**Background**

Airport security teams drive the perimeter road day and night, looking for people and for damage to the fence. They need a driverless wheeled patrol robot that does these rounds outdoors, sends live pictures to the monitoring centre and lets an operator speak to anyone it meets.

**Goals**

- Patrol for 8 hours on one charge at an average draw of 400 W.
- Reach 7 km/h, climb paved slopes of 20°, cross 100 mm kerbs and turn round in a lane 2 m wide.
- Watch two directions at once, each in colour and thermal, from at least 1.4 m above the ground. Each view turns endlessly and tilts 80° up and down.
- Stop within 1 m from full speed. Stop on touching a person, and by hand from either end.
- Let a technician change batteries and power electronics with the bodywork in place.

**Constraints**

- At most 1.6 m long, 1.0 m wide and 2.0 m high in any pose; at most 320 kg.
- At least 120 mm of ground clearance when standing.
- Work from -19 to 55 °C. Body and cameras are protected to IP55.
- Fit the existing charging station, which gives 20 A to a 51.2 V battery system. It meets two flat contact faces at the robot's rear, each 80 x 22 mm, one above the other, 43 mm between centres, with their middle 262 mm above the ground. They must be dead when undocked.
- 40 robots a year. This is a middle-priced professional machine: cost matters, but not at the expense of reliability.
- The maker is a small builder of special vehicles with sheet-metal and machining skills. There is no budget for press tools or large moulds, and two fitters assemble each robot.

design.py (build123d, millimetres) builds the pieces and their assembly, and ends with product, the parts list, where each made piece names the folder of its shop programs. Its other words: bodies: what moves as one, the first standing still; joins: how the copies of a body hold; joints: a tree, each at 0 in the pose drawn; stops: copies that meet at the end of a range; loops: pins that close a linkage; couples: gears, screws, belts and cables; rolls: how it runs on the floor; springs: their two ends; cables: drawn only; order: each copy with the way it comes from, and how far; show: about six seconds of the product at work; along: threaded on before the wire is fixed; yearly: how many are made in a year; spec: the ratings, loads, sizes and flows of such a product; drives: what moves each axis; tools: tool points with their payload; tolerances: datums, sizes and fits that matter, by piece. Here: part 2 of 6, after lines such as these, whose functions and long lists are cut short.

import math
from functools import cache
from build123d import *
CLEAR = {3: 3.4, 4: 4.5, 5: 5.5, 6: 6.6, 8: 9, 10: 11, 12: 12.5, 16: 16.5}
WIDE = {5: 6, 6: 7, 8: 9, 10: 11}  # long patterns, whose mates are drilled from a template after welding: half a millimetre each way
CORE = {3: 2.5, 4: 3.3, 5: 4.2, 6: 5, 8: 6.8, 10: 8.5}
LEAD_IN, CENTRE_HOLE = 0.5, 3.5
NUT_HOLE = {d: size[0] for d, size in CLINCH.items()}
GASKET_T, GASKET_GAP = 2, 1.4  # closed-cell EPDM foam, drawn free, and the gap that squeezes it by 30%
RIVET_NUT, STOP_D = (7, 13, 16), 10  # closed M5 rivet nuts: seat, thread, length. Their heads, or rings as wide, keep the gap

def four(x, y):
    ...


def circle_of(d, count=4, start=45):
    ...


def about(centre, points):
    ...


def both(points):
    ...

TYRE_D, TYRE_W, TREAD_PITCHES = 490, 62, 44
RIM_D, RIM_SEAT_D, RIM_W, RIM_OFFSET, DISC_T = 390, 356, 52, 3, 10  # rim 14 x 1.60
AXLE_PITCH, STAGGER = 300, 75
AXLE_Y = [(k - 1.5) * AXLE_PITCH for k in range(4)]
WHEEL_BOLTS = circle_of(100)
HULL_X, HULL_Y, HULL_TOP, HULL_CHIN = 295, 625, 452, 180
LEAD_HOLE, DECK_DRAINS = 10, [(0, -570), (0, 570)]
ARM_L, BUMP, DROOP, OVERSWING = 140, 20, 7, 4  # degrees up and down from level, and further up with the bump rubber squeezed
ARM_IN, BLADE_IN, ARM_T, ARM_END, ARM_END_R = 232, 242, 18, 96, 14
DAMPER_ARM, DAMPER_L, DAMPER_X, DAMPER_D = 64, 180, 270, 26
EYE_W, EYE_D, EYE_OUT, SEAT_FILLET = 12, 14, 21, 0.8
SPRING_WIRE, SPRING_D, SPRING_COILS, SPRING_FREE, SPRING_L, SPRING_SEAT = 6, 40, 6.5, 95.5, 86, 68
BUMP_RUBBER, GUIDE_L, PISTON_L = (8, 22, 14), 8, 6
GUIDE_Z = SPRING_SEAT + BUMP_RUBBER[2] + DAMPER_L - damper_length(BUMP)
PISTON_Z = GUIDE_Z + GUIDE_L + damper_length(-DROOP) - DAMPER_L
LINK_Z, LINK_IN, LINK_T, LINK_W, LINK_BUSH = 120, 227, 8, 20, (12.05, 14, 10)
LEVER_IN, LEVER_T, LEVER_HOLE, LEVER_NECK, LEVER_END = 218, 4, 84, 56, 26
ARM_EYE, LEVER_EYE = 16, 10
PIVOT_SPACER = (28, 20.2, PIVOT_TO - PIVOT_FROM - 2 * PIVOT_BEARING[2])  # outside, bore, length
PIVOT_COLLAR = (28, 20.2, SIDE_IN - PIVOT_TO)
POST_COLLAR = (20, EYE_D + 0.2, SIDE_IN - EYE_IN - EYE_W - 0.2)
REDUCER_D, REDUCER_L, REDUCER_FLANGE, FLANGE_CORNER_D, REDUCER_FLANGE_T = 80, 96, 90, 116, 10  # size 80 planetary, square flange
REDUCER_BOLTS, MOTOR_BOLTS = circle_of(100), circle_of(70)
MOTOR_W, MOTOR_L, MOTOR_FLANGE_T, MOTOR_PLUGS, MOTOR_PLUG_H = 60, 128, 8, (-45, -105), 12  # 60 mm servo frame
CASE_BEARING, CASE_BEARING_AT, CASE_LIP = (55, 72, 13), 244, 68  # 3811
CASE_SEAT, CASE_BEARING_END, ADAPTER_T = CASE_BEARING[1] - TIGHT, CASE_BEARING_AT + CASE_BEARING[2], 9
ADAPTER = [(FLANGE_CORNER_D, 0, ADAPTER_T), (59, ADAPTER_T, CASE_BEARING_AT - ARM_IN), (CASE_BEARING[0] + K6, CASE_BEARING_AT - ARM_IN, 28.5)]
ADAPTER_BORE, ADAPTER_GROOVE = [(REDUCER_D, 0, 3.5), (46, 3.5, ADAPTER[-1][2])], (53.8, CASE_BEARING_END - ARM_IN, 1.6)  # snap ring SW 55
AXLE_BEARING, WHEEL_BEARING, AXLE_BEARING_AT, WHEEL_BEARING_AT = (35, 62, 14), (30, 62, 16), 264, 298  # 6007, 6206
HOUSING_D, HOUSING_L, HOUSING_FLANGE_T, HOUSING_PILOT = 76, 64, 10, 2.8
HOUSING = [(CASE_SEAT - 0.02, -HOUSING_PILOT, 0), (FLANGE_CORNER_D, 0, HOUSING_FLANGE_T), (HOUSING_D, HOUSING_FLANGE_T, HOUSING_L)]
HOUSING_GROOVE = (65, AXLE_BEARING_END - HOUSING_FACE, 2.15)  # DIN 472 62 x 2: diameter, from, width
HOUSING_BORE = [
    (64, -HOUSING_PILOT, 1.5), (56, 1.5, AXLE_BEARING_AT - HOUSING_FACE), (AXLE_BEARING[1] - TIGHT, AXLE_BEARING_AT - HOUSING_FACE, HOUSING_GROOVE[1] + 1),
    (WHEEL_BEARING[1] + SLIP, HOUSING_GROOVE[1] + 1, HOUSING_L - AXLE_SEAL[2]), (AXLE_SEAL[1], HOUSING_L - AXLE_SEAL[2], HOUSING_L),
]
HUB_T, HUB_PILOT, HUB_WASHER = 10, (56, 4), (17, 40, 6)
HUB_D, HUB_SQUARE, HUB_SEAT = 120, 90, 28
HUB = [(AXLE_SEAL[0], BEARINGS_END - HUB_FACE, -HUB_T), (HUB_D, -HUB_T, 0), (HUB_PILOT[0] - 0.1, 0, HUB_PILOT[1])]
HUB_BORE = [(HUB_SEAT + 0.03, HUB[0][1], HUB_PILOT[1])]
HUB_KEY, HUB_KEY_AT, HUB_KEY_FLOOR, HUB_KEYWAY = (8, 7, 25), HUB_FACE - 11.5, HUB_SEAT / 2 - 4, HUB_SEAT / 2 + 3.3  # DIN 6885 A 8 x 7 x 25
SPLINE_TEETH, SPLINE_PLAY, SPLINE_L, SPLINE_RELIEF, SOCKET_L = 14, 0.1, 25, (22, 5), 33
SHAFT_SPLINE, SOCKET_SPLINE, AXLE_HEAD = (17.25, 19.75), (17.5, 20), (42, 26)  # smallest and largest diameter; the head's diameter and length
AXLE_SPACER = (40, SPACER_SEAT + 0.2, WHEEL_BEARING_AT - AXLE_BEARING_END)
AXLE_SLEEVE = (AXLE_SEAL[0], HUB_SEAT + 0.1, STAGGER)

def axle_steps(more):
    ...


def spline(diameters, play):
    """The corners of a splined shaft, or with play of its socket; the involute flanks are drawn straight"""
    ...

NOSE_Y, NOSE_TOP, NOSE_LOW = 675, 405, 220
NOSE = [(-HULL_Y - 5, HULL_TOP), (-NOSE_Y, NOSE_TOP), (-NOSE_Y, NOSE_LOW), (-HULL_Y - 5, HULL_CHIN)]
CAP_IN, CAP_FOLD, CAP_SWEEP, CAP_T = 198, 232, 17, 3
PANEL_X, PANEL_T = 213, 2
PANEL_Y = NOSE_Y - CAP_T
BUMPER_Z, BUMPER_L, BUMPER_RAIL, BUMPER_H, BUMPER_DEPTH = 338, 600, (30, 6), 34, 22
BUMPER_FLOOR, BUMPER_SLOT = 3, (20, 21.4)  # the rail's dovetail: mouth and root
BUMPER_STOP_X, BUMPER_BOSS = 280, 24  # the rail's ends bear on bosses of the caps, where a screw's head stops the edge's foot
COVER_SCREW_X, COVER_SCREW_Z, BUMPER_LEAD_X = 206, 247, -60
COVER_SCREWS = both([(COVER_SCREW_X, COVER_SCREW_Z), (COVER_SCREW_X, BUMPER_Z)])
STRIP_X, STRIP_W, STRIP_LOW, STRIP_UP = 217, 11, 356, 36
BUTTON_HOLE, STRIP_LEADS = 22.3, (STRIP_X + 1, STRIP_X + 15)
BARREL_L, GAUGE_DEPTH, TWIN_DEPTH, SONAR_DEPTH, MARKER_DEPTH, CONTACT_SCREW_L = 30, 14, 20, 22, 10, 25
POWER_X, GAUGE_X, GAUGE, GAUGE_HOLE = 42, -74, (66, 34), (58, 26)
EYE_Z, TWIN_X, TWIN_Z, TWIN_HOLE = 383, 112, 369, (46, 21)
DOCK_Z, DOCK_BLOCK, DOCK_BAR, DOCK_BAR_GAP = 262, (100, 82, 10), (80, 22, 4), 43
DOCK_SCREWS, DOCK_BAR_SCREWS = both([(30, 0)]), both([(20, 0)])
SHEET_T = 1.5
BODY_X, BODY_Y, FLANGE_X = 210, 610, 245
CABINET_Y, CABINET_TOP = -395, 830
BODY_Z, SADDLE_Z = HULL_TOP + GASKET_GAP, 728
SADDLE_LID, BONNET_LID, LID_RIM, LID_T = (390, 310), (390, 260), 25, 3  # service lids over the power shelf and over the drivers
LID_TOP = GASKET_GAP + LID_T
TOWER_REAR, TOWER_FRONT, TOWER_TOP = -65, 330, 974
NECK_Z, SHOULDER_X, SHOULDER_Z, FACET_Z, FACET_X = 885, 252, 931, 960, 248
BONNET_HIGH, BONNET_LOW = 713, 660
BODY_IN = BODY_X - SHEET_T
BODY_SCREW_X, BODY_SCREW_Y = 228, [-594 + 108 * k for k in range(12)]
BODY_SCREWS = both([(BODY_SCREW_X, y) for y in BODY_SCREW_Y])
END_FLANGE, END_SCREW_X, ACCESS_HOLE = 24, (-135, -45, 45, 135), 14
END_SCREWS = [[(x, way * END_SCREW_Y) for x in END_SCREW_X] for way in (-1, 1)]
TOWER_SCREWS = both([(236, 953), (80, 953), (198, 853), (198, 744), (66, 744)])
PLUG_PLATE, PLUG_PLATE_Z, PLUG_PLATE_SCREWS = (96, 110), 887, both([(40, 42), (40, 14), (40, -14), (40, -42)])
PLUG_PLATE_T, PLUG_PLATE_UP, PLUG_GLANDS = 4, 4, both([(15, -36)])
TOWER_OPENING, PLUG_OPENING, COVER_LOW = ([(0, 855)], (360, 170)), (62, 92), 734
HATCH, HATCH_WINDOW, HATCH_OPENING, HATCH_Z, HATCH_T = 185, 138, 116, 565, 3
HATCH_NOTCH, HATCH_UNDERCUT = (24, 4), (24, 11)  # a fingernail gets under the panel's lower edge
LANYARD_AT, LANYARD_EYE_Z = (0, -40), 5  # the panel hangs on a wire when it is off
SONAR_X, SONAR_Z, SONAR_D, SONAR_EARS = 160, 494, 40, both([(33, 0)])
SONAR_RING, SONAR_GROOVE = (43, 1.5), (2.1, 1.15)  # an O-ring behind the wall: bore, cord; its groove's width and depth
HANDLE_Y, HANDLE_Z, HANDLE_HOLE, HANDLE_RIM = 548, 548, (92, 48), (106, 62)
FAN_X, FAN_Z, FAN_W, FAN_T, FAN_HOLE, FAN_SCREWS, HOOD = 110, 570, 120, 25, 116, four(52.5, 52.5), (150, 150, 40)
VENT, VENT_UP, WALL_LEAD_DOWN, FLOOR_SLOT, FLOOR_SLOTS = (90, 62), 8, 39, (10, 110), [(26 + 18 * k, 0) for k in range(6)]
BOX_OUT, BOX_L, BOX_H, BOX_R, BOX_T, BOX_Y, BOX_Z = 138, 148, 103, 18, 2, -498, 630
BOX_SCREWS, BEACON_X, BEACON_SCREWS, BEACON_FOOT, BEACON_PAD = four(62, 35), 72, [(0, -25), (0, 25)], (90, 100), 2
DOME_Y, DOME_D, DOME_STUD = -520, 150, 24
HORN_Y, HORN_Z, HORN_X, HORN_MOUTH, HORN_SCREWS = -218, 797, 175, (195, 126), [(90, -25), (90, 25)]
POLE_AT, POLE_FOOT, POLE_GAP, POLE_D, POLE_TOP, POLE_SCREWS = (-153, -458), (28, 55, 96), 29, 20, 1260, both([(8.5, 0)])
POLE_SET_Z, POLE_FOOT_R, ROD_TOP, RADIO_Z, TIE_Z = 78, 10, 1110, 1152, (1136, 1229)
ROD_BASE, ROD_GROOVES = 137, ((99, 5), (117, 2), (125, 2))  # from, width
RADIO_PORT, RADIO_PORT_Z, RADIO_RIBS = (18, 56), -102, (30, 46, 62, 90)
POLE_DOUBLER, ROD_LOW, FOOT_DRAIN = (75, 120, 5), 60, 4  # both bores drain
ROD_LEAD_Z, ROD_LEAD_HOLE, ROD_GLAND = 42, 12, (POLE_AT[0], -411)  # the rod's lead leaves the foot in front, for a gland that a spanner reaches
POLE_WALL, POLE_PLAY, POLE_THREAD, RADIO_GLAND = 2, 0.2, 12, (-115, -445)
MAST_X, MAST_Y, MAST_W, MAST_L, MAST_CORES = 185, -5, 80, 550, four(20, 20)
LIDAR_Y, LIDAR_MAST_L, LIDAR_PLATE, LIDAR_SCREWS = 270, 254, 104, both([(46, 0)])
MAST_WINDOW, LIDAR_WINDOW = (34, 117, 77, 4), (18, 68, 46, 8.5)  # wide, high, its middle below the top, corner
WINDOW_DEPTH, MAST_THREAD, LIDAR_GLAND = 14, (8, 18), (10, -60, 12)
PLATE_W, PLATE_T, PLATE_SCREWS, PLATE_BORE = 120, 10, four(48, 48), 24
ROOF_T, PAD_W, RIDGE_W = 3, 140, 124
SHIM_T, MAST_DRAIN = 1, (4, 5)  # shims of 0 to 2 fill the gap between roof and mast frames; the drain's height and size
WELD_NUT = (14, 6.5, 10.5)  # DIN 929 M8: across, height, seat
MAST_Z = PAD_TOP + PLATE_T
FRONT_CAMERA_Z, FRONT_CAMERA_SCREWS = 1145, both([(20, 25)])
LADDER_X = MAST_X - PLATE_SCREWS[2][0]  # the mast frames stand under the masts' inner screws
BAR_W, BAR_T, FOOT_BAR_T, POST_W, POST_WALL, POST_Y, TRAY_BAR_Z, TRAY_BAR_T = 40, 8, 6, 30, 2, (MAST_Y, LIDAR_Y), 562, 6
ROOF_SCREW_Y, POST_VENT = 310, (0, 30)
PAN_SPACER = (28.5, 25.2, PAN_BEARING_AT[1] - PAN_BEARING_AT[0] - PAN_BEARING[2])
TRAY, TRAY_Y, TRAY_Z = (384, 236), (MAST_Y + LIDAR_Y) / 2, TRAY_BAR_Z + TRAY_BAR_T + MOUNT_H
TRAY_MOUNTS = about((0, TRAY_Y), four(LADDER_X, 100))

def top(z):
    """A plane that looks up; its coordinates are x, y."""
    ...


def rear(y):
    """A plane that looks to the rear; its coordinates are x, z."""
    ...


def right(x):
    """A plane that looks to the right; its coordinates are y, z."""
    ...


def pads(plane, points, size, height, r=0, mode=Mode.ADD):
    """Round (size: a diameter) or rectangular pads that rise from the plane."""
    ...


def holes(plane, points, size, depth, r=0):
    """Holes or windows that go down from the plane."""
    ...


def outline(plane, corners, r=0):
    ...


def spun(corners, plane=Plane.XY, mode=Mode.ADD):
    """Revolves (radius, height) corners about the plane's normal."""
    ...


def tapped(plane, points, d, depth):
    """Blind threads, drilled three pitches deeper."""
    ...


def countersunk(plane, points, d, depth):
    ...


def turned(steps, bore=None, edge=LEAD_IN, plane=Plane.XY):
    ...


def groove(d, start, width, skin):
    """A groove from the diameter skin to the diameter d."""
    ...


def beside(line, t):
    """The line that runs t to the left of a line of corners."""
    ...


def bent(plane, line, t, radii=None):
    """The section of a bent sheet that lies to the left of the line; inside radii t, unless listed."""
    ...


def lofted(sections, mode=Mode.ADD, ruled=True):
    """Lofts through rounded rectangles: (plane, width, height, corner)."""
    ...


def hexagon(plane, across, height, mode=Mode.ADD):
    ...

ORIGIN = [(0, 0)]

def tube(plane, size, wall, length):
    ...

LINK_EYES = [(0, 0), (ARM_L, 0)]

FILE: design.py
def make_torque_link():
    with BuildPart() as part:
        pads(top(0), [(ARM_L / 2, 0)], (ARM_L + LINK_W, LINK_W), LINK_T, LINK_W / 2)
        holes(top(LINK_T), LINK_EYES, LINK_BUSH[1], LINK_T)
    return part.part


def make_torque_lever():
    half, neck, end = ARM_END / 2, LEVER_NECK / 2, LEVER_END / 2
    with BuildPart() as part:
        with BuildSketch():
            with BuildLine():
                FilletPolyline([(-end, LINK_Z), (-neck, half), (-half, half), (-half, -half), (half, -half), (half, half), (neck, half), (end, LINK_Z)], radius=[5, *[ARM_END_R] * 4, 5])
                ThreePointArc((end, LINK_Z), (0, LINK_Z + end), (-end, LINK_Z))
            make_face()
        extrude(amount=LEVER_T, dir=(0, 0, 1))
        holes(top(LEVER_T), ORIGIN, LEVER_HOLE, LEVER_T)
        holes(top(LEVER_T), REDUCER_BOLTS, CLEAR[6], LEVER_T)
        holes(top(LEVER_T), [(0, LINK_Z)], LEVER_EYE, LEVER_T)
    return part.part


def spacer(size):
    d, bore, length = size
    with BuildPart() as part:
        turned([(d, 0, length)], [(bore, 0, length)], 0.3)
    return part.part


def make_pivot_spacer():
    return spacer(PIVOT_SPACER)


def make_pivot_collar():
    return spacer(PIVOT_COLLAR)


def make_post_collar():
    return spacer(POST_COLLAR)


def make_axle_spacer():
    return spacer(AXLE_SPACER)


def make_axle_sleeve():
    return spacer(AXLE_SLEEVE)


def make_pan_spacer():
    return spacer(PAN_SPACER)


def damper_eye(z):
    half = EYE_W / 2 - 0.2
    turned([(EYE_OUT, -half, half)], [(EYE_D + 0.05, -half, half)], SEAT_FILLET, Plane((0, 0, z), z_dir=(0, 1, 0)))


def make_damper_rod():
    r, spigot = SPRING_D / 2, SPRING_D / 2 - SPRING_WIRE - 0.3
    with BuildPart() as part:
        seat = [(5, SPRING_SEAT - 10), (r, SPRING_SEAT - 4), (r, SPRING_SEAT), (spigot, SPRING_SEAT), (spigot, SPRING_SEAT + 3), (12, SPRING_SEAT + 3), (12, SPRING_SEAT)]
        spun([(0, 8.5), (5, 8.5), *seat, (4, SPRING_SEAT), (4, PISTON_Z), (10, PISTON_Z), (10, PISTON_Z + PISTON_L), (0, PISTON_Z + PISTON_L)])
        damper_eye(0)
    return part.part


def make_damper_body():
    r = DAMPER_D / 2
    with BuildPart() as part:
        room = [(0, DAMPER_L - 20), (10.05, DAMPER_L - 20), (10.05, GUIDE_Z + GUIDE_L), (4.05, GUIDE_Z + GUIDE_L)]
        spun([(4.05, GUIDE_Z), (r, GUIDE_Z), (r, DAMPER_L - 16), (5, DAMPER_L - 13), (5, DAMPER_L - 8.5), (0, DAMPER_L - 8.5), *room])
        damper_eye(DAMPER_L)
    return part.part


def make_ring(bore, d, height):
    with BuildPart() as part:
        pads(top(0), ORIGIN, d, height)
        holes(top(height), ORIGIN, bore, height)
    return part.part


def make_spring():
    return make_ring(SPRING_D - 2 * SPRING_WIRE, SPRING_D, SPRING_L)


def make_spring_collar():
    with BuildPart() as part:
        pads(top(0), ORIGIN, SPRING_D, 8)
        holes(top(8), ORIGIN, DAMPER_D, 8)
        holes(top(8), circle_of(SPRING_D, 6, 0), 4, 6)
    return part.part


# ======== Wheel drive ========
def square_flange(z, height):
    with BuildSketch(top(z)) as sketch:
        Circle(FLANGE_CORNER_D / 2)
        Rectangle(REDUCER_FLANGE, REDUCER_FLANGE, mode=Mode.INTERSECT)
    return extrude(sketch.sketch, amount=height, mode=Mode.PRIVATE)


def make_axle_housing():
    with BuildPart() as part:
        turned(HOUSING, HOUSING_BORE)
        groove(*HOUSING_GROOVE, AXLE_BEARING[1] - 1)
        add(square_flange(HOUSING[0][1], 2 * HOUSING_L), mode=Mode.INTERSECT)
        holes(top(HOUSING_FLANGE_T), REDUCER_BOLTS, CLEAR[6], HOUSING_FLANGE_T)
    return part.part


def make_reducer_adapter():
    with BuildPart() as part:
        turned(ADAPTER, ADAPTER_BORE)
        groove(*ADAPTER_GROOVE, CASE_BEARING[0] + 1)
        add(square_flange(0, HOUSING_L), mode=Mode.INTERSECT)
        holes(top(ADAPTER_T), REDUCER_BOLTS, 6, ADAPTER_T)
    return part.part


def stub_axle(more):
    steps, low = axle_steps(more), -AXLE_HEAD[1]
    with BuildPart() as part:
        turned(steps)
        groove(13, steps[-1][1], 3, 17)  # thread relief
        spun([(0, 0), (CENTRE_HOLE * math.tan(math.radians(30)), 0), (0, -CENTRE_HOLE)], top(steps[-1][2]), Mode.SUBTRACT)
        pads(top(low), ORIGIN, SOCKET_SPLINE[0], SOCKET_L, mode=Mode.SUBTRACT)
        extrude(outline(top(low), spline(SOCKET_SPLINE, SPLINE_PLAY)), amount=SPLINE_L, dir=(0, 0, 1), mode=Mode.SUBTRACT)
        pads(top(low + SPLINE_L), ORIGIN, *SPLINE_RELIEF, mode=Mode.SUBTRACT)
        spun([(0, low), (SOCKET_SPLINE[1] / 2 + 0.3, low), (0, low + SOCKET_SPLINE[1] / 2 + 0.3)], mode=Mode.SUBTRACT)  # lead-in
        pads(right(HUB_KEY_FLOOR), [(0, HUB_KEY_AT - AXLE_BEARING_AT + more)], (HUB_KEY[0], HUB_KEY[2]), HUB_KEY[1], HUB_KEY[0] / 2, Mode.SUBTRACT)
    return part.part


def make_short_axle():
    return stub_axle(0)


def make_long_axle():
    return stub_axle(STAGGER)


def make_hub():
    with BuildPart() as part:
        turned(HUB, HUB_BORE)
        pads(top(HUB[0][1]), ORIGIN, (HUB_SQUARE, HUB_SQUARE), HUB_PILOT[1] - HUB[0][1], mode=Mode.INTERSECT)
        holes(top(HUB_PILOT[1]), [(HUB_KEYWAY / 2, 0)], (HUB_KEYWAY, HUB_KEY[0]), HUB_PILOT[1] - HUB[0][1])
        holes(top(0), WHEEL_BOLTS, 10, HUB_T)
    return part.part


def make_key():
    with BuildPart() as part:
        pads(right(0), ORIGIN, (HUB_KEY[0] - 0.02, HUB_KEY[2] - 0.1), HUB_KEY[1], (HUB_KEY[0] - 0.02) / 2)
    return part.part


def make_reducer():
    with BuildPart() as part:
        add(square_flange(-REDUCER_FLANGE_T, REDUCER_FLANGE_T))
        turned([(REDUCER_D, 24 - REDUCER_L, 0), (REDUCER_D - 0.01, 0, 3)])
        pads(top(-REDUCER_L), ORIGIN, (MOTOR_W + 2, MOTOR_W + 2), 24, 6)
        holes(top(3), ORIGIN, 30, REDUCER_L + 3)
        holes(top(-2), ORIGIN, 40, REDUCER_L - 10)
        pads(top(-REDUCER_L), ORIGIN, 50.04, 4, mode=Mode.SUBTRACT)
        holes(top(0), REDUCER_BOLTS, CLEAR[6], REDUCER_FLANGE_T)
        pads(top(-REDUCER_L), MOTOR_BOLTS, 4, 12, mode=Mode.SUBTRACT)
    return part.part


def make_reducer_input():
    with BuildPart() as part:
        turned([(29.9, 4.5 - REDUCER_L, 8.05 - REDUCER_L), (39.9, 8.05 - REDUCER_L, 36 - REDUCER_L), (12, 36 - REDUCER_L, 50 - REDUCER_L)])
        pads(top(-REDUCER_L), ORIGIN, 14.02, 32, mode=Mode.SUBTRACT)
        pads(top(-REDUCER_L), [(4.65, 0)], (9.3, 5), 30, mode=Mode.SUBTRACT)  # keyway, DIN 6885
    return part.part


def make_reducer_output():
    with BuildPart() as part:
        turned([(39.9, 36.05 - REDUCER_L, -2.05), (29.9, -2.05, 3)])
        extrude(outline(top(3), spline(SHAFT_SPLINE, 0)), amount=29, dir=(0, 0, 1))
        pads(top(-REDUCER_L), ORIGIN, 12.1, 51, mode=Mode.SUBTRACT)
    return part.part


def make_wheel_motor():
    with BuildPart() as part:
        pads(top(-MOTOR_L), ORIGIN, (MOTOR_W, MOTOR_W), MOTOR_L, 6)
        holes(top(-MOTOR_FLANGE_T), four(MOTOR_W / 2, MOTOR_W / 2), (21, 21), MOTOR_L, 5)  # room for the screws
        pads(top(0), ORIGIN, 50, 3)
        holes(top(0), MOTOR_BOLTS, CLEAR[4], MOTOR_FLANGE_T)
        holes(top(3), ORIGIN, 14.1, 112)
        holes(top(-14), ORIGIN, 32, 52)
        pads(rear(MOTOR_W / 2), [(0, z) for z in MOTOR_PLUGS], 17, -MOTOR_PLUG_H)  # power and encoder plugs
    return part.part


def make_wheel_rotor():
    with BuildPart() as part:
        turned([(14, -108, -65.95), (31, -65.95, -14.05), (14, -14.05, 30)])
        pads(right(4), [(0, 17)], (4.98, 22), 5)  # its key
    return part.part


def make_rim():
    """Its tyre valve is left off"""
    r, seat, w = RIM_D / 2, RIM_SEAT_D / 2, RIM_W / 2
    barrel = [(r, w), (r, w - 4), (seat + 2, w - 5.5), (seat, w - 7), (seat, 11), (seat - 11, 7)]
    under = [(seat - 15, 9), (seat - 4, 14), (seat - 3, w - 4), (seat + 4, w - 1)]
    face = RIM_OFFSET
    with BuildPart() as part:
        spun(barrel + [(u, -v) for u, v in barrel[::-1]] + [(u, -v) for u, v in under[::-1]] + under)
        spun([(HUB_PILOT[0] / 2, face), (64, face), (76, face + 5), (88, face + 2), (seat - 13, -4), (seat - 13, 2), (92, face + 8), (80, face + 15), (72, face + 15), (65, face + DISC_T), (HUB_PILOT[0] / 2, face + DISC_T)])
        holes(top(w), WHEEL_BOLTS, CLEAR[10], RIM_W)
        with BuildSketch(top(w)) as windows:
            with PolarLocations(0, 5, 15):
                with BuildSketch(mode=Mode.PRIVATE) as window:
                    Polygon((112, -12), (152, -42), (158, 0), (152, 42), (112, 12), align=None)
                    fillet(window.vertices(), 9)
                add(window.sketch)
        extrude(windows.sketch, amount=-RIM_W, mode=Mode.SUBTRACT)
    return part.part


def make_tyre():
    r, seat, w, lip = TYRE_D / 2, RIM_SEAT_D / 2, TYRE_W / 2, RIM_W / 2
    wall = [(r - 15, w), (r - 21, w), (r - 23, w - 1.5), (r - 36, w - 1), (RIM_D / 2 + 3, lip + 0.5), (RIM_D / 2, lip - 4), (seat + 2, lip - 5.5), (seat, lip - 7), (seat, 13), (RIM_D / 2, 16), (r - 35, w - 6), (r - 21, w - 9)]
    hook = [(-11, -14), (-9, -16), (2, -9), (7, -10), (11, -15), (14, -13), (9, -6), (3, -5), (4, 4), (7, 9), (7, 22), (1, 22), (1, 11), (-1, 6), (-2, -6)]
    with BuildPart() as part:
        with BuildSketch(Plane.XZ):
            with BuildLine():
                for way in (1, -1):
                    Polyline([(u, way * v) for u, v in wall])
                ThreePointArc(wall[0], (r, 0), (wall[0][0], -w))
                ThreePointArc(wall[-1], (r - 11, 0), (wall[-1][0], 9 - w))
            make_face()
        revolve(axis=Axis.Z)
        grooves = []
        for way in (1, -1):  # hooked shoulder grooves, the two sides half a pitch apart
            floor = Plane((r - 9, 0, way * 17), (0, way, 0), (math.cos(math.radians(24)), 0, way * math.sin(math.radians(24))))
            cutter = extrude(outline(floor, hook), amount=12, dir=floor.z_dir, mode=Mode.PRIVATE)
            grooves += [Rot(Z=360 * (k + (way < 0) / 2) / TREAD_PITCHES) * cutter for k in range(TREAD_PITCHES)]
        add(grooves, mode=Mode.SUBTRACT)
    return part.part


def make_wheel_bolt():
    with BuildPart() as part:
        turned([(10, -20, 0), (21, 0, 2)])
        hexagon(top(2), 17, 13)
    return part.part


# ======== End covers, drawn at the rear ========
PANEL_LINE = beside(NOSE, CAP_T)
BROW_SLOPE = Vector(0, NOSE[0][0] - NOSE[1][0], NOSE[0][1] - NOSE[1][1]).normalized()
BROW = Plane((0, (PANEL_LINE[0][0] + PANEL_LINE[1][0]) / 2, (PANEL_LINE[0][1] + PANEL_LINE[1][1]) / 2), (1, 0, 0), (0, -BROW_SLOPE.Z, BROW_SLOPE.Y))
DOCK_BARS = [(0, -DOCK_BAR_GAP / 2), (0, DOCK_BAR_GAP / 2)]


def end_panel(docks):
    face = rear(-PANEL_Y)
    with BuildPart() as part:
        extrude(bent(right(0), PANEL_LINE, PANEL_T), amount=PANEL_X, both=True)
        holes(face, COVER_SCREWS, CLEAR[4], PANEL_T)
        holes(face, [(0, EYE_Z)], BUTTON_HOLE, PANEL_T)
        holes(face, both([(TWIN_X, TWIN_Z)]), TWIN_HOLE, PANEL_T, TWIN_HOLE[1] / 2)
        holes(face, [(BUMPER_LEAD_X, BUMPER_Z)], LEAD_HOLE, PANEL_T)  # the bumper's lead
        holes(BROW, [(0, 0), (POWER_X, 0)], BUTTON_HOLE, PANEL_T)
        if docks:
            holes(BROW, [(GAUGE_X, 0)], GAUGE_HOLE, PANEL_T, 1)
            holes(face, about((0, DOCK_Z), DOCK_SCREWS), CLEAR[5], PANEL_T)
            holes(face, about((0, DOCK_Z), DOCK_BARS), (62, 20), PANEL_T, 10)
    return part.part


def make_rear_panel():
    return end_panel(True)


def make_front_panel():
    return end_panel(False)


def corner_cap(side):
    plan = [(CAP_IN, -NOSE_Y), (CAP_FOLD, -NOSE_Y), (HULL_X, CAP_SWEEP - NOSE_Y), (HULL_X, -HULL_Y)]
    with BuildPart() as room:
        extrude(outline(right(0), [(-HULL_Y, PANEL_LINE[0][1]), *PANEL_LINE, (-HULL_Y, PANEL_LINE[3][1])]), amount=HULL_X, dir=(1, 0, 0))
        extrude(outline(top(0), [*beside(plan, CAP_T), (CAP_IN, -HULL_Y)]), amount=HULL_TOP, dir=(0, 0, 1), mode=Mode.INTERSECT)
    with BuildPart() as part:
        extrude(outline(right(0), [(-HULL_Y, HULL_TOP), *NOSE, (-HULL_Y, HULL_CHIN)]), amount=HULL_X, dir=(1, 0, 0))
        extrude(outline(top(0), [*plan, (CAP_IN, -HULL_Y)]), amount=HULL_TOP, dir=(0, 0, 1), mode=Mode.INTERSECT)
        add(room.part, mode=Mode.SUBTRACT)
        pads(rear(-HULL_Y), [(BUMPER_STOP_X, BUMPER_Z)], (BUMPER_BOSS + 2, BUMPER_BOSS), NOSE_Y - HULL_Y, 3)
        holes(rear(-NOSE_Y), [(BUMPER_STOP_X, BUMPER_Z)], 2.3, 14)
        holes(rear(-NOSE_Y), COVER_SCREWS[2:], CLEAR[4], CAP_T)
        holes(rear(-NOSE_Y), [(STRIP_LEADS[0], EYE_Z)], 7, CAP_T)  # the strip's lead
        if side < 0:
            mirror(about=Plane.YZ, mode=Mode.REPLACE)
    return part.part


def make_left_corner_cap():
    return corner_cap(-1)


def make_right_corner_cap():
    return corner_cap(1)


def make_light_strip():
    knee = Vector(0, *NOSE[1])
    end = knee + BROW_SLOPE * STRIP_UP
    line = [(-NOSE_Y, STRIP_LOW), NOSE[1], (end.Y, end.Z)]
    with BuildPart() as part:
        extrude(outline(right(0), line + beside(line, 2)[::-1]), amount=STRIP_W / 2, both=True)
        pads(rear(-NOSE_Y), [(0, STRIP_LOW + 8 + 17 * k) for k in range(3)], 8, 3)
        pads(Plane(knee, (1, 0, 0), BROW.z_dir), [(0, 9), (0, 26)], 8, 3)
    return part.part


BUMPER_SCREWS, BUMPER_STOPS = both([(COVER_SCREW_X, 0)]), both([(BUMPER_STOP_X, 0)])


def bumper_section():
    (width, t), (mouth, root) = BUMPER_RAIL, BUMPER_SLOT
    half = [(width / 2, 0), (width / 2, t), (mouth / 2, t), (root / 2, BUMPER_FLOOR)]
    return half + [(-u, v) for u, v in half[::-1]]


def make_bumper_rail():
    with BuildPart() as part:
        extrude(outline(right(0), bumper_section()), amount=BUMPER_L / 2, both=True)
        countersunk(top(BUMPER_FLOOR), BUMPER_SCREWS, 4, BUMPER_FLOOR)
        holes(top(BUMPER_FLOOR), both([(BUMPER_LEAD_X, 0)]), 8, BUMPER_FLOOR)
        holes(top(BUMPER_FLOOR), BUMPER_STOPS, CLEAR[3], BUMPER_FLOOR)
    return part.part


def make_bumper_edge():
    h = BUMPER_H / 2
    with BuildPart() as part:
        skin = [(-h, 0), (h, 0), (h, 9), (h - 4, 11), (h - 5, BUMPER_DEPTH), (5 - h, BUMPER_DEPTH), (4 - h, 11), (-h, 9)]
        extrude(outline(right(0), skin, 1.5), amount=BUMPER_L / 2, both=True)
        (mouth, root), depth = BUMPER_SLOT, BUMPER_FLOOR - BUMPER_RAIL[1]
        extrude(outline(right(0), [(-mouth / 2, 0), (-root / 2, depth), (root / 2, depth), (mouth / 2, 0)]), amount=BUMPER_STOP_X - 3, both=True)
        holes(right(BUMPER_L / 2 - 3), [(0, 12)], (17, 13), BUMPER_L - 6, 4)
    return part.part


def make_contact_block():
    with BuildPart() as part:
        pads(top(0), ORIGIN, DOCK_BLOCK[:2], DOCK_BLOCK[2], 4)
        holes(top(DOCK_BLOCK[2]), DOCK_SCREWS, CLEAR[5], DOCK_BLOCK[2])
        holes(top(DOCK_BLOCK[2]), [p for bar in DOCK_BARS for p in about(bar, DOCK_BAR_SCREWS)], CLEAR[5], DOCK_BLOCK[2])
    return part.part


def make_contact_bar():
    with BuildPart() as part:
        pads(top(0), ORIGIN, DOCK_BAR[:2], DOCK_BAR[2], 2)
        countersunk(top(DOCK_BAR[2]), DOCK_BAR_SCREWS, 5, DOCK_BAR[2])
    return part.part


def make_barrel(head):
    """A button or camera for a 22.3 hole, with that outline in front of the panel."""
    with BuildPart() as part:
        spun([(0, -BARREL_L), (9, -BARREL_L), (9, -16), (11, -16), (11, 0), *head])
    return part.part


def make_stop_button():
    return make_barrel([(14, 0), (14, 4), (9, 5), (9, 10), (15, 10), (15, 17), (12, 20), (0, 21)])


def make_power_button():
    return make_barrel([(14, 0), (14, 1.5), (12, 3), (9.5, 3), (9.5, 2), (8.5, 2), (8.5, 3), (0, 3.5)])


def make_brake_key():
    """At the front, where the rear has the power button"""
    return make_barrel([(14, 0), (14, 2), (12, 5), (7, 5), (7, 4), (0, 4)])


def make_end_camera():
    return make_barrel([(13.5, 0), (13.5, 3), (11, 7), (7, 7), (6, 5), (0, 6.5)])


def barbs(size, wall):
    """Two ramps that snap behind a wall, on a body of that size."""
    for way in (1, -1):
        v = way * size[1] / 2
        extrude(outline(right(0), [(v - way, -wall), (v + way * 0.7, -wall), (v, -wall - 5), (v - way, -wall - 5)]), amount=5, both=True)


def make_twin_sonar():
    body = (TWIN_HOLE[0] - 0.4, TWIN_HOLE[1] - 0.4)
    with BuildPart() as part:
        pads(top(0), ORIGIN, body, -TWIN_DEPTH, body[1] / 2)
        pads(top(0), ORIGIN, (52, 26), 2, 13)
        pads(top(2), both([(12.5, 0)]), 21, 2)
        holes(top(4), both([(12.5, 0)]), 14, 2.5)
        barbs(body, PANEL_T)
    return part.part


def make_gauge():
    body = (GAUGE_HOLE[0] - 0.4, GAUGE_HOLE[1] - 0.4)
    with BuildPart() as part:
        pads(top(0), ORIGIN, body, -GAUGE_DEPTH, 1)
        pads(top(0), ORIGIN, GAUGE, 2.5, 2)
        holes(top(2.5), [(-4, 0)], (46, 22), 0.8, 1)
        pads(top(2.5), [(26, -6), (26, 6)], 5, 0.8)
        barbs(body, PANEL_T)
    return part.part


# ======== Body ========
WALL_LINE = [(FLANGE_X, BODY_Z + SHEET_T), (BODY_X, BODY_Z + SHEET_T), (BODY_X, NECK_Z), (SHOULDER_X, SHOULDER_Z), (SHOULDER_X, FACET_Z), (FACET_X, TOWER_TOP)]
BACK_LINE = [(TOWER_REAR, SADDLE_Z), (CABINET_Y, SADDLE_Z), (CABINET_Y, CABINET_TOP), (-BODY_Y, CABINET_TOP), (-BODY_Y, BODY_Z)]
FRONT_LINE = [(BODY_Y, BODY_Z), (BODY_Y, BONNET_LOW), (TOWER_FRONT, BONNET_HIGH), (TOWER_FRONT, TOWER_TOP)]
POLE_BORES = [(0, -POLE_GAP / 2), (0, POLE_GAP / 2)]
BOX_MIDDLE = (BOX_Y, BOX_Z + BOX_H / 2)

VENT_AT, WALL_LEAD = about(BOX_MIDDLE, [(0, VENT_UP), (0, -WALL_LEAD_DOWN)])
SONARS, FANS = both([(SONAR_X, SONAR_Z)]), both([(FAN_X, FAN_Z)])
SADDLE = Plane((0, (CABINET_Y + TOWER_REAR) / 2, SADDLE_Z))
BONNET = Plane((0, (TOWER_FRONT + BODY_Y) / 2, (BONNET_HIGH + BONNET_LOW) / 2), (1, 0, 0), (0, BONNET_HIGH - BONNET_LOW, BODY_Y - TOWER_FRONT))
COVER_FACE, HORN_FOOT = TOWER_REAR - GASKET_GAP - LID_T, SADDLE_Z + LID_TOP - HORN_Z


def gasket(size, opening, screws=(), r=5):
    with BuildPart() as part:
        pads(top(0), ORIGIN, size, GASKET_T, r)
        holes(top(GASKET_T), ORIGIN, opening, GASKET_T, r)
        if screws:
            holes(top(GASKET_T), screws, STOP_D + 0.5, GASKET_T)
    return part.part


def make_body_gasket():
    return gasket((2 * FLANGE_X, 2 * BODY_Y + 8), (2 * BODY_X - 12, 2 * (BODY_Y - END_FLANGE - 2)), BODY_SCREWS + END_SCREWS[0] + END_SCREWS[1])


def lid_opening(lid):
    return tuple(size - 2 * LID_RIM for size in lid)


def lid_screws(lid):
    x, y = (size / 2 - 13 for size in lid)
    return four(x, y) + four(round(x / 3), y) + both([(x, 0)])


def make_saddle_gasket():
    return gasket(SADDLE_LID, lid_opening(SADDLE_LID), lid_screws(SADDLE_LID))


def make_lid_gasket():
    return gasket(BONNET_LID, lid_opening(BONNET_LID), lid_screws(BONNET_LID))


def make_grip_gasket():
    return gasket(HANDLE_RIM, HANDLE_HOLE, r=3)


def lid_seat(plane, lid):
    holes(plane, ORIGIN, lid_opening(lid), SHEET_T, 5)
    holes(plane, lid_screws(lid), RIVET_NUT[0], SHEET_T)


def service_lid(lid, horns=()):
    with BuildPart() as part:
        pads(top(0), ORIGIN, lid, LID_T, 5)
        holes(top(LID_T), lid_screws(lid), CLEAR[5], LID_T)
        if horns:
            holes(top(LID_T), horns, CLEAR[6], LID_T)
    return part.part


def make_saddle_lid():
    return service_lid(SADDLE_LID, about((0, HORN_Y - SADDLE.origin.Y), both(HORN_SCREWS)))


def make_bonnet_lid():
    return service_lid(BONNET_LID)


def tower_outline(plane, low):
    """The tower seen from behind, between the side walls."""
    neck, shoulder, facet, end = beside(WALL_LINE, SHEET_T)[2:]
    half = [(BODY_IN, low), neck, shoulder, facet, (facet[0] + (end[0] - facet[0]) * (TOWER_TOP - facet[1]) / (end[1] - facet[1]), TOWER_TOP)]
    with BuildSketch(plane) as sketch:
        Polygon(*half, *[(-x, z) for x, z in half[::-1]], align=None)
        fillet(sketch.vertices().filter_by_position(Axis.Y, neck[1] - 1, facet[1] + 1), 2)
    return sketch.sketch


def body_side(side):
    wall = right(BODY_X)
    with BuildPart() as part:
        extrude(bent(rear(0), WALL_LINE, SHEET_T), amount=BODY_Y, both=True)
        with BuildSketch(right(0)) as flank_line:
            Polygon(*FRONT_LINE, (TOWER_REAR, TOWER_TOP), *BACK_LINE, align=None)
            fillet(flank_line.vertices().filter_by_position(Axis.Y, BODY_Z + 1, NECK_Z), 2 * SHEET_T)
        extrude(flank_line.sketch, amount=2 * BODY_X, dir=(1, 0, 0), mode=Mode.INTERSECT)
        holes(top(BODY_Z + SHEET_T), [(BODY_SCREW_X, y) for y in BODY_SCREW_Y], WIDE[5], SHEET_T)
        holes(wall, about(BOX_MIDDLE, BOX_SCREWS), CLEAR[4], SHEET_T)
        holes(wall, [WALL_LEAD], LEAD_HOLE, SHEET_T)  # the beacon's lead
        holes(wall, [VENT_AT], VENT, SHEET_T, 3)
        holes(wall, [(HANDLE_Y, HANDLE_Z)], HANDLE_HOLE, SHEET_T, 3)
        if side < 0:
            mirror(about=Plane.YZ, mode=Mode.REPLACE)
    return part.part


def make_left_body_side():
    return body_side(-1)


def make_right_body_side():
    return body_side(1)


def make_body_back():
    wall, roof = rear(-BODY_Y), top(CABINET_TOP)
    with BuildPart() as part:
        extrude(bent(right(0), [*BACK_LINE, (END_FLANGE - BODY_Y, BODY_Z)], SHEET_T), amount=BODY_IN, both=True)
        holes(top(BODY_Z + SHEET_T), END_SCREWS[0], RIVET_NUT[0], SHEET_T)
        holes(wall, [(0, HATCH_Z)], (HATCH_OPENING, HATCH_OPENING), SHEET_T, 5)
        holes(wall, [p for sonar in SONARS for p in about(sonar, SONAR_EARS)], CLEAR[4], SHEET_T)
        holes(wall, SONARS, SONAR_D + 0.5, SHEET_T)
        holes(roof, [(0, DOME_Y)], CLEAR[16], SHEET_T)
        holes(roof, about(POLE_AT, POLE_SCREWS), CLEAR[5], SHEET_T)
        holes(roof, [RADIO_GLAND, ROD_GLAND], CLEAR[12], SHEET_T)
        lid_seat(SADDLE, SADDLE_LID)
    return part.part


def make_pole_doubler():
    """Takes the pole's moment to the cabinet's side and front corner."""
    width, length, t = POLE_DOUBLER
    with BuildPart() as part:
        pads(top(0), [(width / 2 - BODY_IN, POLE_AT[1])], (width, length), t, 2)
        holes(top(t), about(POLE_AT, POLE_SCREWS), CLEAR[5], t)
        holes(top(t), [ROD_GLAND], 12, t)  # M12 x 1.5
    return part.part


def make_body_front():
    with BuildPart() as part:
        extrude(bent(right(0), [(BODY_Y - END_FLANGE, BODY_Z), *FRONT_LINE], SHEET_T), amount=SHOULDER_X, both=True)
        extrude(tower_outline(rear(0), BODY_Z), amount=BODY_Y, dir=(0, 1, 0), mode=Mode.INTERSECT)
        holes(rear(BODY_Y - SHEET_T), FANS, FAN_HOLE, SHEET_T)
        holes(rear(BODY_Y - SHEET_T), [p for fan in FANS for p in about(fan, FAN_SCREWS)], CLEAR[4], SHEET_T)
        holes(top(BODY_Z + SHEET_T), END_SCREWS[1], RIVET_NUT[0], SHEET_T)
        lid_seat(BONNET, BONNET_LID)
    return part.part


def make_tower_wall():
    with BuildPart() as part:
        extrude(tower_outline(rear(TOWER_REAR), SADDLE_Z - 10), amount=SHEET_T, dir=(0, 1, 0))
        holes(rear(TOWER_REAR), *TOWER_OPENING, SHEET_T, 15)
        holes(rear(TOWER_REAR), TOWER_SCREWS, RIVET_NUT[0], SHEET_T)
    return part.part


def make_tower_cover():
    face = rear(COVER_FACE)
    with BuildPart() as part:
        extrude(tower_outline(face, COVER_LOW), amount=LID_T, dir=(0, 1, 0))
        holes(face, TOWER_SCREWS, CLEAR[5], LID_T)
        holes(face, [(0, PLUG_PLATE_Z)], PLUG_OPENING, LID_T, 5)
        holes(face, about((0, PLUG_PLATE_Z), PLUG_PLATE_SCREWS), NUT_HOLE[3], LID_T)
    return part.part


def make_tower_gasket():
    face = rear(COVER_FACE + LID_T)
    with BuildPart() as part:
        extrude(tower_outline(face, COVER_LOW), amount=GASKET_T, dir=(0, 1, 0))
        holes(face, *TOWER_OPENING, GASKET_T, 15)
        holes(face, TOWER_SCREWS, STOP_D + 0.5, GASKET_T)
    return part.part


def make_gland_gasket():
    with BuildPart() as part:
        pads(top(0), [(0, PLUG_PLATE_UP)], PLUG_PLATE, GASKET_T, 4)
        holes(top(GASKET_T), ORIGIN, PLUG_OPENING, GASKET_T, 5)
        holes(top(GASKET_T), PLUG_PLATE_SCREWS, CLEAR[3], GASKET_T)
    return part.part


def make_gland_plate():
    with BuildPart() as part:
        pads(top(0), [(0, PLUG_PLATE_UP)], PLUG_PLATE, PLUG_PLATE_T, 4)
        holes(top(PLUG_PLATE_T), PLUG_PLATE_SCREWS, CLEAR[3], PLUG_PLATE_T)
        holes(top(PLUG_PLATE_T), PLUG_GLANDS, 12, PLUG_PLATE_T)  # M12 x 1.5
    return part.part


def make_hatch_frame():
    with BuildPart() as part:
        pads(top(0), ORIGIN, (HATCH, HATCH), HATCH_T, 1.5)
        holes(top(HATCH_T), ORIGIN, (HATCH_WINDOW, HATCH_WINDOW), HATCH_T, 1.5)
        holes(top(HATCH_T), [(0, -HATCH_WINDOW / 2)], HATCH_NOTCH, HATCH_T, 1.5)
    return part.part


def make_hatch_panel():
    with BuildPart() as part:
        pads(top(0), ORIGIN, (HATCH_WINDOW - 3, HATCH_WINDOW - 3), SHEET_T, 1.5)
    return part.part


def make_lanyard_mount():
    with BuildPart() as part:
        pads(top(0), ORIGIN, (25, 25), 2, 3)
        pads(top(2), ORIGIN, (10, 4), 6)
        holes(rear(-2), [(0, LANYARD_EYE_Z)], 3, 4)
    return part.part


def make_hatch_magnet():
    with BuildPart() as part:
        pads(top(0), ORIGIN, (HATCH_WINDOW - 4, HATCH_WINDOW - 4), HATCH_T - SHEET_T, 2)
        holes(top(HATCH_T), ORIGIN, (HATCH_OPENING, HATCH_OPENING), HATCH_T, 5)
        for k in range(4):
            holes(top(HATCH_T).rotated((0, 0, 90 * k)), [(0, -HATCH_WINDOW / 2)], HATCH_UNDERCUT, HATCH_T, 4)
    return part.part


def make_sonar():
    r = SONAR_D / 2
    with BuildPart() as part:
        spun([(0, -SONAR_DEPTH), (r - 4, -SONAR_DEPTH), (r, -6), (r, 5), (r - 2, 7), (12, 7), (10.5, 4), (8, 4), (8, 5), (0, 5)])
        pads(top(0), ORIGIN, (80, 22), -6, 11)
        pads(top(0), ORIGIN, SONAR_D + 11, -6)
        groove(SONAR_RING[0] - 0.2, -SONAR_GROOVE[1], SONAR_GROOVE[1], SONAR_RING[0] - 0.2 + 2 * SONAR_GROOVE[0])
        holes(top(0), SONAR_EARS, 4, 6)
    return part.part


def make_handle():
    body = (HANDLE_HOLE[0] - 0.4, HANDLE_HOLE[1] - 0.4)
    with BuildPart() as part:
        pads(top(0), ORIGIN, body, -18, 3)
        pads(top(0), ORIGIN, HANDLE_RIM, 3, 4)
        holes(top(3), [(0, -4)], (84, 32), 19, 4)
        holes(top(-3), ORIGIN, (84, 42), 13, 4)
        barbs(body, SHEET_T + GASKET_GAP)
    return part.part


def make_fan():
    """It blows toward its struts, into the body. Its blades are left off"""
    with BuildPart() as part:
        pads(top(0), ORIGIN, (FAN_W, FAN_W), FAN_T, 4)
        holes(top(FAN_T), ORIGIN, FAN_HOLE, FAN_T)
        pads(top(2), ORIGIN, 42, FAN_T - 2)
        for size in ((FAN_HOLE + 1, 4), (4, FAN_HOLE + 1)):
            pads(top(FAN_T - 3), ORIGIN, size, 3)
        holes(top(FAN_T), FAN_SCREWS, CLEAR[4], FAN_T)
    return part.part


def make_fan_hood():
    """Open below, through 4,600 mm2 of slots; its filter mat is left off"""
    width, height, depth = HOOD
    with BuildPart() as part:
        pads(top(0), ORIGIN, (width, height), depth, 6)
        holes(top(depth - 2), ORIGIN, (width - 4, height - 4), depth - 4, 4)
        holes(top(2), ORIGIN, FAN_HOLE, 2)
        holes(rear(-height / 2), [(11.5 * (k - 5.5), depth / 2) for k in range(12)], (10.5, depth - 4), 3)
        pads(top(0), FAN_SCREWS, 10, 12)
        holes(top(10), FAN_SCREWS, 4, 10)
    return part.part


def make_exhaust_filter():
    body = (VENT[0] - 0.4, VENT[1] - 0.4)
    with BuildPart() as part:
        pads(top(0), ORIGIN, body, -8, 3)
        pads(top(0), ORIGIN, (VENT[0] + 10, VENT[1] + 10), 6, 4)
        holes(top(6), [(0, 9.6 * (k - 2.5)) for k in range(6)], (VENT[0] - 6, 8.4), 14)
        barbs(body, SHEET_T)
    return part.part


def make_side_box():
    half, lip = BOX_L / 2, 22
    line = [(0, lip - half), (0, -half), (BOX_OUT, -half), (BOX_OUT, half), (0, half), (0, half - lip)]
    with BuildPart() as part:
        extrude(bent(top(0), line, BOX_T, [BOX_T, BOX_R, BOX_R, BOX_T]), amount=BOX_H, dir=(0, 0, 1))
        holes(right(BOX_T), about((0, BOX_H / 2), BOX_SCREWS), NUT_HOLE[4], BOX_T)
    return part.part


def side_box_end(lid):
    half, end = BOX_L / 2 - BOX_T, BOX_OUT - BOX_T
    with BuildPart() as part:
        with BuildSketch() as plan:
            Polygon((BOX_T, -half), (end, -half), (end, half), (BOX_T, half), align=None)
            fillet(plan.vertices().group_by(Axis.X)[-1], BOX_R)
            fillet(plan.vertices().group_by(Axis.X)[0], BOX_T)
        extrude(amount=BOX_T)
        if lid:
            holes(top(BOX_T), about((BEACON_X, 0), BEACON_SCREWS), CLEAR[4], BOX_T)
            holes(top(BOX_T), [(BEACON_X, 0)], LEAD_HOLE, BOX_T)
        else:
            holes(top(BOX_T), FLOOR_SLOTS, FLOOR_SLOT, BOX_T, FLOOR_SLOT[0] / 2)
    return part.part


def make_side_box_lid():
    return side_box_end(True)


def make_side_box_floor():
    return side_box_end(False)


def make_beacon_pad():
    with BuildPart() as part:
        pads(top(0), ORIGIN, BEACON_FOOT, BEACON_PAD, 6)
        holes(top(BEACON_PAD), BEACON_SCREWS + ORIGIN, CLEAR[4], BEACON_PAD)
    return part.part


def make_beacon_base():
    with BuildPart() as part:
        lofted([(top(BEACON_PAD), *BEACON_FOOT, 6), (top(4), *BEACON_FOOT, 6), (top(22), 77, 87, 6)])
        holes(top(12), BEACON_SCREWS, 4, 12)
    return part.part


def make_beacon_lens():
    with BuildPart() as part:
        lofted([(top(0), 75, 85, 7), (top(8), 71, 81, 8), (top(12), 60, 70, 10)])
    return part.part


def make_dome():
    r = DOME_D / 2
    with BuildPart() as part:
        with BuildSketch(Plane.XZ):
            with BuildLine():
                Polyline((0, 21), (0, -DOME_STUD), (8, -DOME_STUD), (8, 0), (r, 0), (r, 2))
                TangentArc((0, 21), (r, 2), tangent=(1, 0))
            make_face()
        revolve(axis=Axis.Z)
    return part.part


def make_horn():
    width, height = HORN_MOUTH
    with BuildPart() as part:
        lofted([(right(64), 84, 84, 38), (right(110), 140, 106, 30), (right(HORN_X - 12), width - 6, height - 6, 22)], ruled=False)
        pads(right(HORN_X - 12), ORIGIN, HORN_MOUTH, 12, 22)
        lofted([(right(100), 100, 80, 26), (right(HORN_X), width - 18, height - 18, 16)], Mode.SUBTRACT)
        spun([(0, 98), (28, 98), (28, 140), (20, 164), (0, 170)], right(0))  # the folded horn's middle
        spun([(0, 5), (44, 5), (55, 12), (55, 20), (52, 20), (52, 26), (55, 26), (55, 34), (52, 34), (52, 40), (55, 40), (55, 56), (40, 66), (0, 66)], right(0))
        pads(top(HORN_FOOT), [(HORN_SCREWS[0][0], 0)], (24, 70), 30, 6)
        holes(top(HORN_FOOT + 14), HORN_SCREWS, 6, 14)
    return part.part


def make_pole_foot():
    with BuildPart() as part:
        pads(top(0), ORIGIN, POLE_FOOT[:2], POLE_FOOT[2], POLE_FOOT_R)
        holes(top(POLE_FOOT[2]), POLE_BORES, POLE_D + POLE_PLAY, POLE_FOOT[2])
        tapped(Plane((0, 0, 0), (1, 0, 0), (0, 0, -1)), POLE_SCREWS, 5, POLE_THREAD)
        holes(right(POLE_FOOT[0] / 2), [(y, POLE_SET_Z) for _, y in POLE_BORES], 4, POLE_FOOT[0] / 2)
        pads(rear(POLE_FOOT[1] / 2), [(0, ROD_LEAD_Z)], ROD_LEAD_HOLE, POLE_D / 2, mode=Mode.SUBTRACT)
        holes(right(POLE_FOOT[0] / 2), [(y, FOOT_DRAIN + 1) for _, y in POLE_BORES], FOOT_DRAIN, POLE_FOOT[0] / 2)
    return part.part


def make_pole():
    return make_ring(POLE_D - 2 * POLE_WALL, POLE_D, POLE_TOP - CABINET_TOP)


def make_pole_plug():
    with BuildPart() as part:
        spun([(0, -10), (POLE_D / 2 - POLE_WALL - 0.5, -10), (POLE_D / 2 - POLE_WALL + 0.25, -8), (POLE_D / 2 - POLE_WALL + 0.25, 0), (POLE_D / 2, 0), (POLE_D / 2 - 2, 3), (0, 3.5)])
    return part.part


def make_rod_antenna():
    with BuildPart() as part:
        turned([(POLE_D, ROD_LOW, POLE_FOOT[2]), (POLE_D + 4, POLE_FOOT[2], ROD_BASE), (POLE_D, ROD_BASE, ROD_TOP - CABINET_TOP)], edge=1)
        for start, width in ROD_GROOVES:
            groove(POLE_D + 1, start, width, POLE_D + 5)
    return part.part


def make_radio():
    r = POLE_D / 2
    with BuildPart() as part:
        extrude(outline(rear(0), [(r + 5, -108), (r + 36, -120), (r + 44, 100), (r + 5, 122)], 5), amount=40, both=True)
        fillet(part.edges().filter_by(Axis.Y, reverse=True), 4)
        pads(right(r), [(0, 30)], (POLE_D - 0.1, 130), 6, 3)  # saddle for the pole
        for z in RADIO_RIBS:
            extrude(outline(top(z), [(r + 6, -28), (r + 1, -9), (r + 1, 9), (r + 6, 28)]), amount=2, dir=(0, 0, 1))
        holes(top(RADIO_PORT_Z), [(r + 18, 0)], RADIO_PORT, 20, 3)  # its lead's socket lies in a recess
        holes(rear(-20), [(r + 3, z - RADIO_Z) for z in TIE_Z], (1.3, 5), 40)
    return part.part


def make_tie(tail):
    r, t = POLE_D / 2, 1.2
    with BuildPart() as part:
        with BuildSketch():
            for grow, mode in ((t, Mode.ADD), (0, Mode.SUBTRACT)):
                Circle(r + grow, mode=mode)
                Rectangle(r + 2.4 + grow, 2 * (r + grow), align=(Align.MIN, Align.CENTER), mode=mode)
        extrude(amount=2.4, both=True)
        pads(right(-r - 0.5), ORIGIN, (6, 8), -6)
        extrude(outline(rear(0), [(-r - 6, -2.4), (-r - 6, 2.4), (-r - 0.6 * tail, 2.4 + 0.25 * tail), (-r - tail, 2.4 + 0.3 * tail), (-r - tail, 0.3 * tail - 2.4), (-r - 0.6 * tail, 0.25 * tail - 2.4)]), amount=t / 2, both=True)
    return part.part


# ======== Masts ========
def mast_section():
    """The profile's outline, and its hollow: lists of (x, y, corner radius)."""
    w = MAST_W / 2
    slot = [(-4, 0), (-4, 2.5), (-8, 2.5), (-8, 7), (-4, 12), (4, 12), (8, 7), (8, 2.5), (4, 2.5), (4, 0)]
    face = [(-w, -w, 3)] + [(x + u, v - w, 0.5) for x in (-20, 20) for u, v in slot]
    hollow = [(-13.5, -13.5, 2), (-13.5, -26, 1), (-9.5, -31.5, 1), (-9.5, 3 - w, 1), (9.5, 3 - w, 1), (9.5, -31.5, 1), (13.5, -26, 1)]
    round_about = lambda points: [(x * c - y * s, x * s + y * c, r) for c, s in ((1, 0), (0, 1), (-1, 0), (0, -1)) for x, y, r in points]
    return round_about(face), round_about(hollow)


def profile(length, window, camera=False):
    with BuildPart() as part:
        for corners, mode in zip(mast_section(), (Mode.ADD, Mode.SUBTRACT)):
            extrude(outline(top(0), [c[:2] for c in corners], [c[2] for c in corners]), amount=length, dir=(0, 0, 1), mode=mode)
        holes(top(length), MAST_CORES, CORE[8], length)
        for z in (MAST_THREAD[1], length):
            holes(top(z), MAST_CORES, *MAST_THREAD)
        holes(rear(-MAST_W / 2), [(0, length - window[2])], window[:2], WINDOW_DEPTH, window[3])
        holes(rear(0), [(0, MAST_DRAIN[0])], MAST_DRAIN[1], MAST_W)
        if camera:
            holes(rear(0), [(0, FRONT_CAMERA_Z - MAST_Z)], 10, MAST_W)
    return part.part


def make_mast():
    return profile(MAST_L, MAST_WINDOW)


def make_lidar_mast():
    return profile(LIDAR_MAST_L, LIDAR_WINDOW, True)


def mast_plate(width, points, d):
    """A plate for a mast's end, with holes of that size for what it is screwed to."""
    with BuildPart() as part:
        pads(top(0), ORIGIN, (width, width), PLATE_T, 6)
        holes(top(PLATE_T), ORIGIN, PLATE_BORE, PLATE_T)
        countersunk(top(PLATE_T), MAST_CORES, 8, PLATE_T)
        holes(top(PLATE_T), points, d, PLATE_T)
    return part.part


def make_foot_plate():
    return mast_plate(PLATE_W, PLATE_SCREWS, CLEAR[8])


def make_head_plate():
    return mast_plate(PLATE_W, PLATE_SCREWS, 6)


def make_lidar_plate():
    return mast_plate(LIDAR_PLATE, LIDAR_SCREWS, CLEAR[4])


def make_mast_pad():
    with BuildPart() as part:
        pads(top(0), [((PLATE_W - PAD_W) / 2 + 3, 0)], (PAD_W, PLATE_W), PLATE_T, 4)
        holes(top(PLATE_T), ORIGIN, PLATE_BORE, PLATE_T)
        holes(top(PLATE_T), PLATE_SCREWS, CLEAR[8], PLATE_T)
    return part.part


def make_roof_ridge():
    with BuildPart() as part:
        pads(top(0), [(0, (TOWER_REAR + TOWER_FRONT) / 2 - LIDAR_Y)], (RIDGE_W, TOWER_FRONT - TOWER_REAR), PLATE_T, 4)
        holes(top(PLATE_T), ORIGIN, PLATE_BORE, PLATE_T)
        holes(top(PLATE_T), PLATE_SCREWS, CLEAR[8], PLATE_T)
    return part.part


MAST_SPOTS = both([(MAST_X, MAST_Y)]) + [(0, LIDAR_Y)]
ROOF_THREADS = [p for spot in MAST_SPOTS for p in about(spot, PLATE_SCREWS) if abs(p[0]) != LADDER_X]
HEAD_BAR_THREADS = [(0, MAST_Y + PLATE_SCREWS[0][1]), (0, MAST_Y + PLATE_SCREWS[2][1]), (0, ROOF_SCREW_Y)]
ROOF_MIDDLE, ROOF = (TOWER_REAR + TOWER_FRONT) / 2, (2 * beside(WALL_LINE, SHEET_T)[-1][0] - 0.3, TOWER_FRONT - TOWER_REAR - 2 * SHEET_T)


def make_tower_roof():
    with BuildPart() as part:
        pads(top(0), [(0, ROOF_MIDDLE)], ROOF, ROOF_T)
        holes(top(ROOF_T), MAST_SPOTS, PLATE_BORE, ROOF_T)
        holes(top(ROOF_T), ROOF_THREADS, WELD_NUT[2], ROOF_T)
        holes(top(ROOF_T), both(about((LADDER_X, 0), HEAD_BAR_THREADS)), CLEAR[8], ROOF_T)
    return part.part


def make_mast_plug(ways):
    """Keeps out the rain that comes in at a mast's window."""
    with BuildPart() as part:
        turned([(PLATE_BORE + 1, -PLATE_T, 0)], edge=1)
        for place, d in ways:
            holes(top(0), [place], d, PLATE_T)
    return part.part


FOOT_BAR_Y, FOOT_BAR_HOLES = (AXLE_Y[1] - 20, AXLE_Y[3] + 20), [(0, y) for y in AXLE_Y[1:]]
HEAD_BAR_Y = (TOWER_REAR + 3, TOWER_FRONT - 5)
HEAD_BAR_Z, POST_Z = TOWER_TOP - ROOF_T - SHIM_T - BAR_T, HULL_TOP + FOOT_BAR_T
POST_L = HEAD_BAR_Z - POST_Z
SHELF_BAR_L, SHELF_BAR_HOLES = POST_Y[1] - POST_Y[0] - POST_W, [(0, y - TRAY_Y) for _, y in TRAY_MOUNTS[1:3]]


def flat_bar(ends, t, points, d):
    with BuildPart() as part:
        pads(top(0), [(0, sum(ends) / 2)], (BAR_W, ends[1] - ends[0]), t)
        holes(top(t), points, d, t)
    return part.part


def make_foot_bar():
    return flat_bar(FOOT_BAR_Y, FOOT_BAR_T, FOOT_BAR_HOLES, WIDE[6])


def make_head_bar():
    return flat_bar(HEAD_BAR_Y, BAR_T, HEAD_BAR_THREADS, 8)


def make_roof_shim():
    return flat_bar(HEAD_BAR_Y, SHIM_T, HEAD_BAR_THREADS, CLEAR[8])


def make_mast_post():
    with BuildPart() as part:
        tube(top(0), (POST_W, POST_W), POST_WALL, POST_L)
        holes(right(POST_W / 2), [POST_VENT], 5, POST_WALL)
    return part.part


def make_tray_bar():
    with BuildPart() as part:
        pads(top(0), ORIGIN, (POST_W, SHELF_BAR_L), TRAY_BAR_T)
        holes(top(TRAY_BAR_T), SHELF_BAR_HOLES, 5, TRAY_BAR_T)
    return part.part


def make_lidar():
    with BuildPart() as part:
        turned([(103, 0, 23)], edge=1.5)
        pads(rear(LIDAR_GLAND[1]), [LIDAR_GLAND[::2]], 12, -12)
        holes(top(10), LIDAR_SCREWS, 4, 10)
    return part.part


def make_lidar_window():
    with BuildPart() as part:
        turned([(103, 0, 46)])
    return part.part


def make_lidar_cap():
    with BuildPart() as part:
        spun([(0, 0), (51.5, 0), (51.5, 2), (46, 5), (0, 6)])
    return part.part


def make_front_camera():
    with BuildPart() as part:
        pads(top(0), [(0, 8)], (56, 50), 4, 3)
        pads(top(4), ORIGIN, (52, 30), 76, 4)
        pads(top(4), [(0, 15)], (56, 3), 92)  # sun shade
        holes(top(80), ORIGIN, 20, 2)
        holes(top(4), FRONT_CAMERA_SCREWS, CLEAR[5], 4)
    return part.part
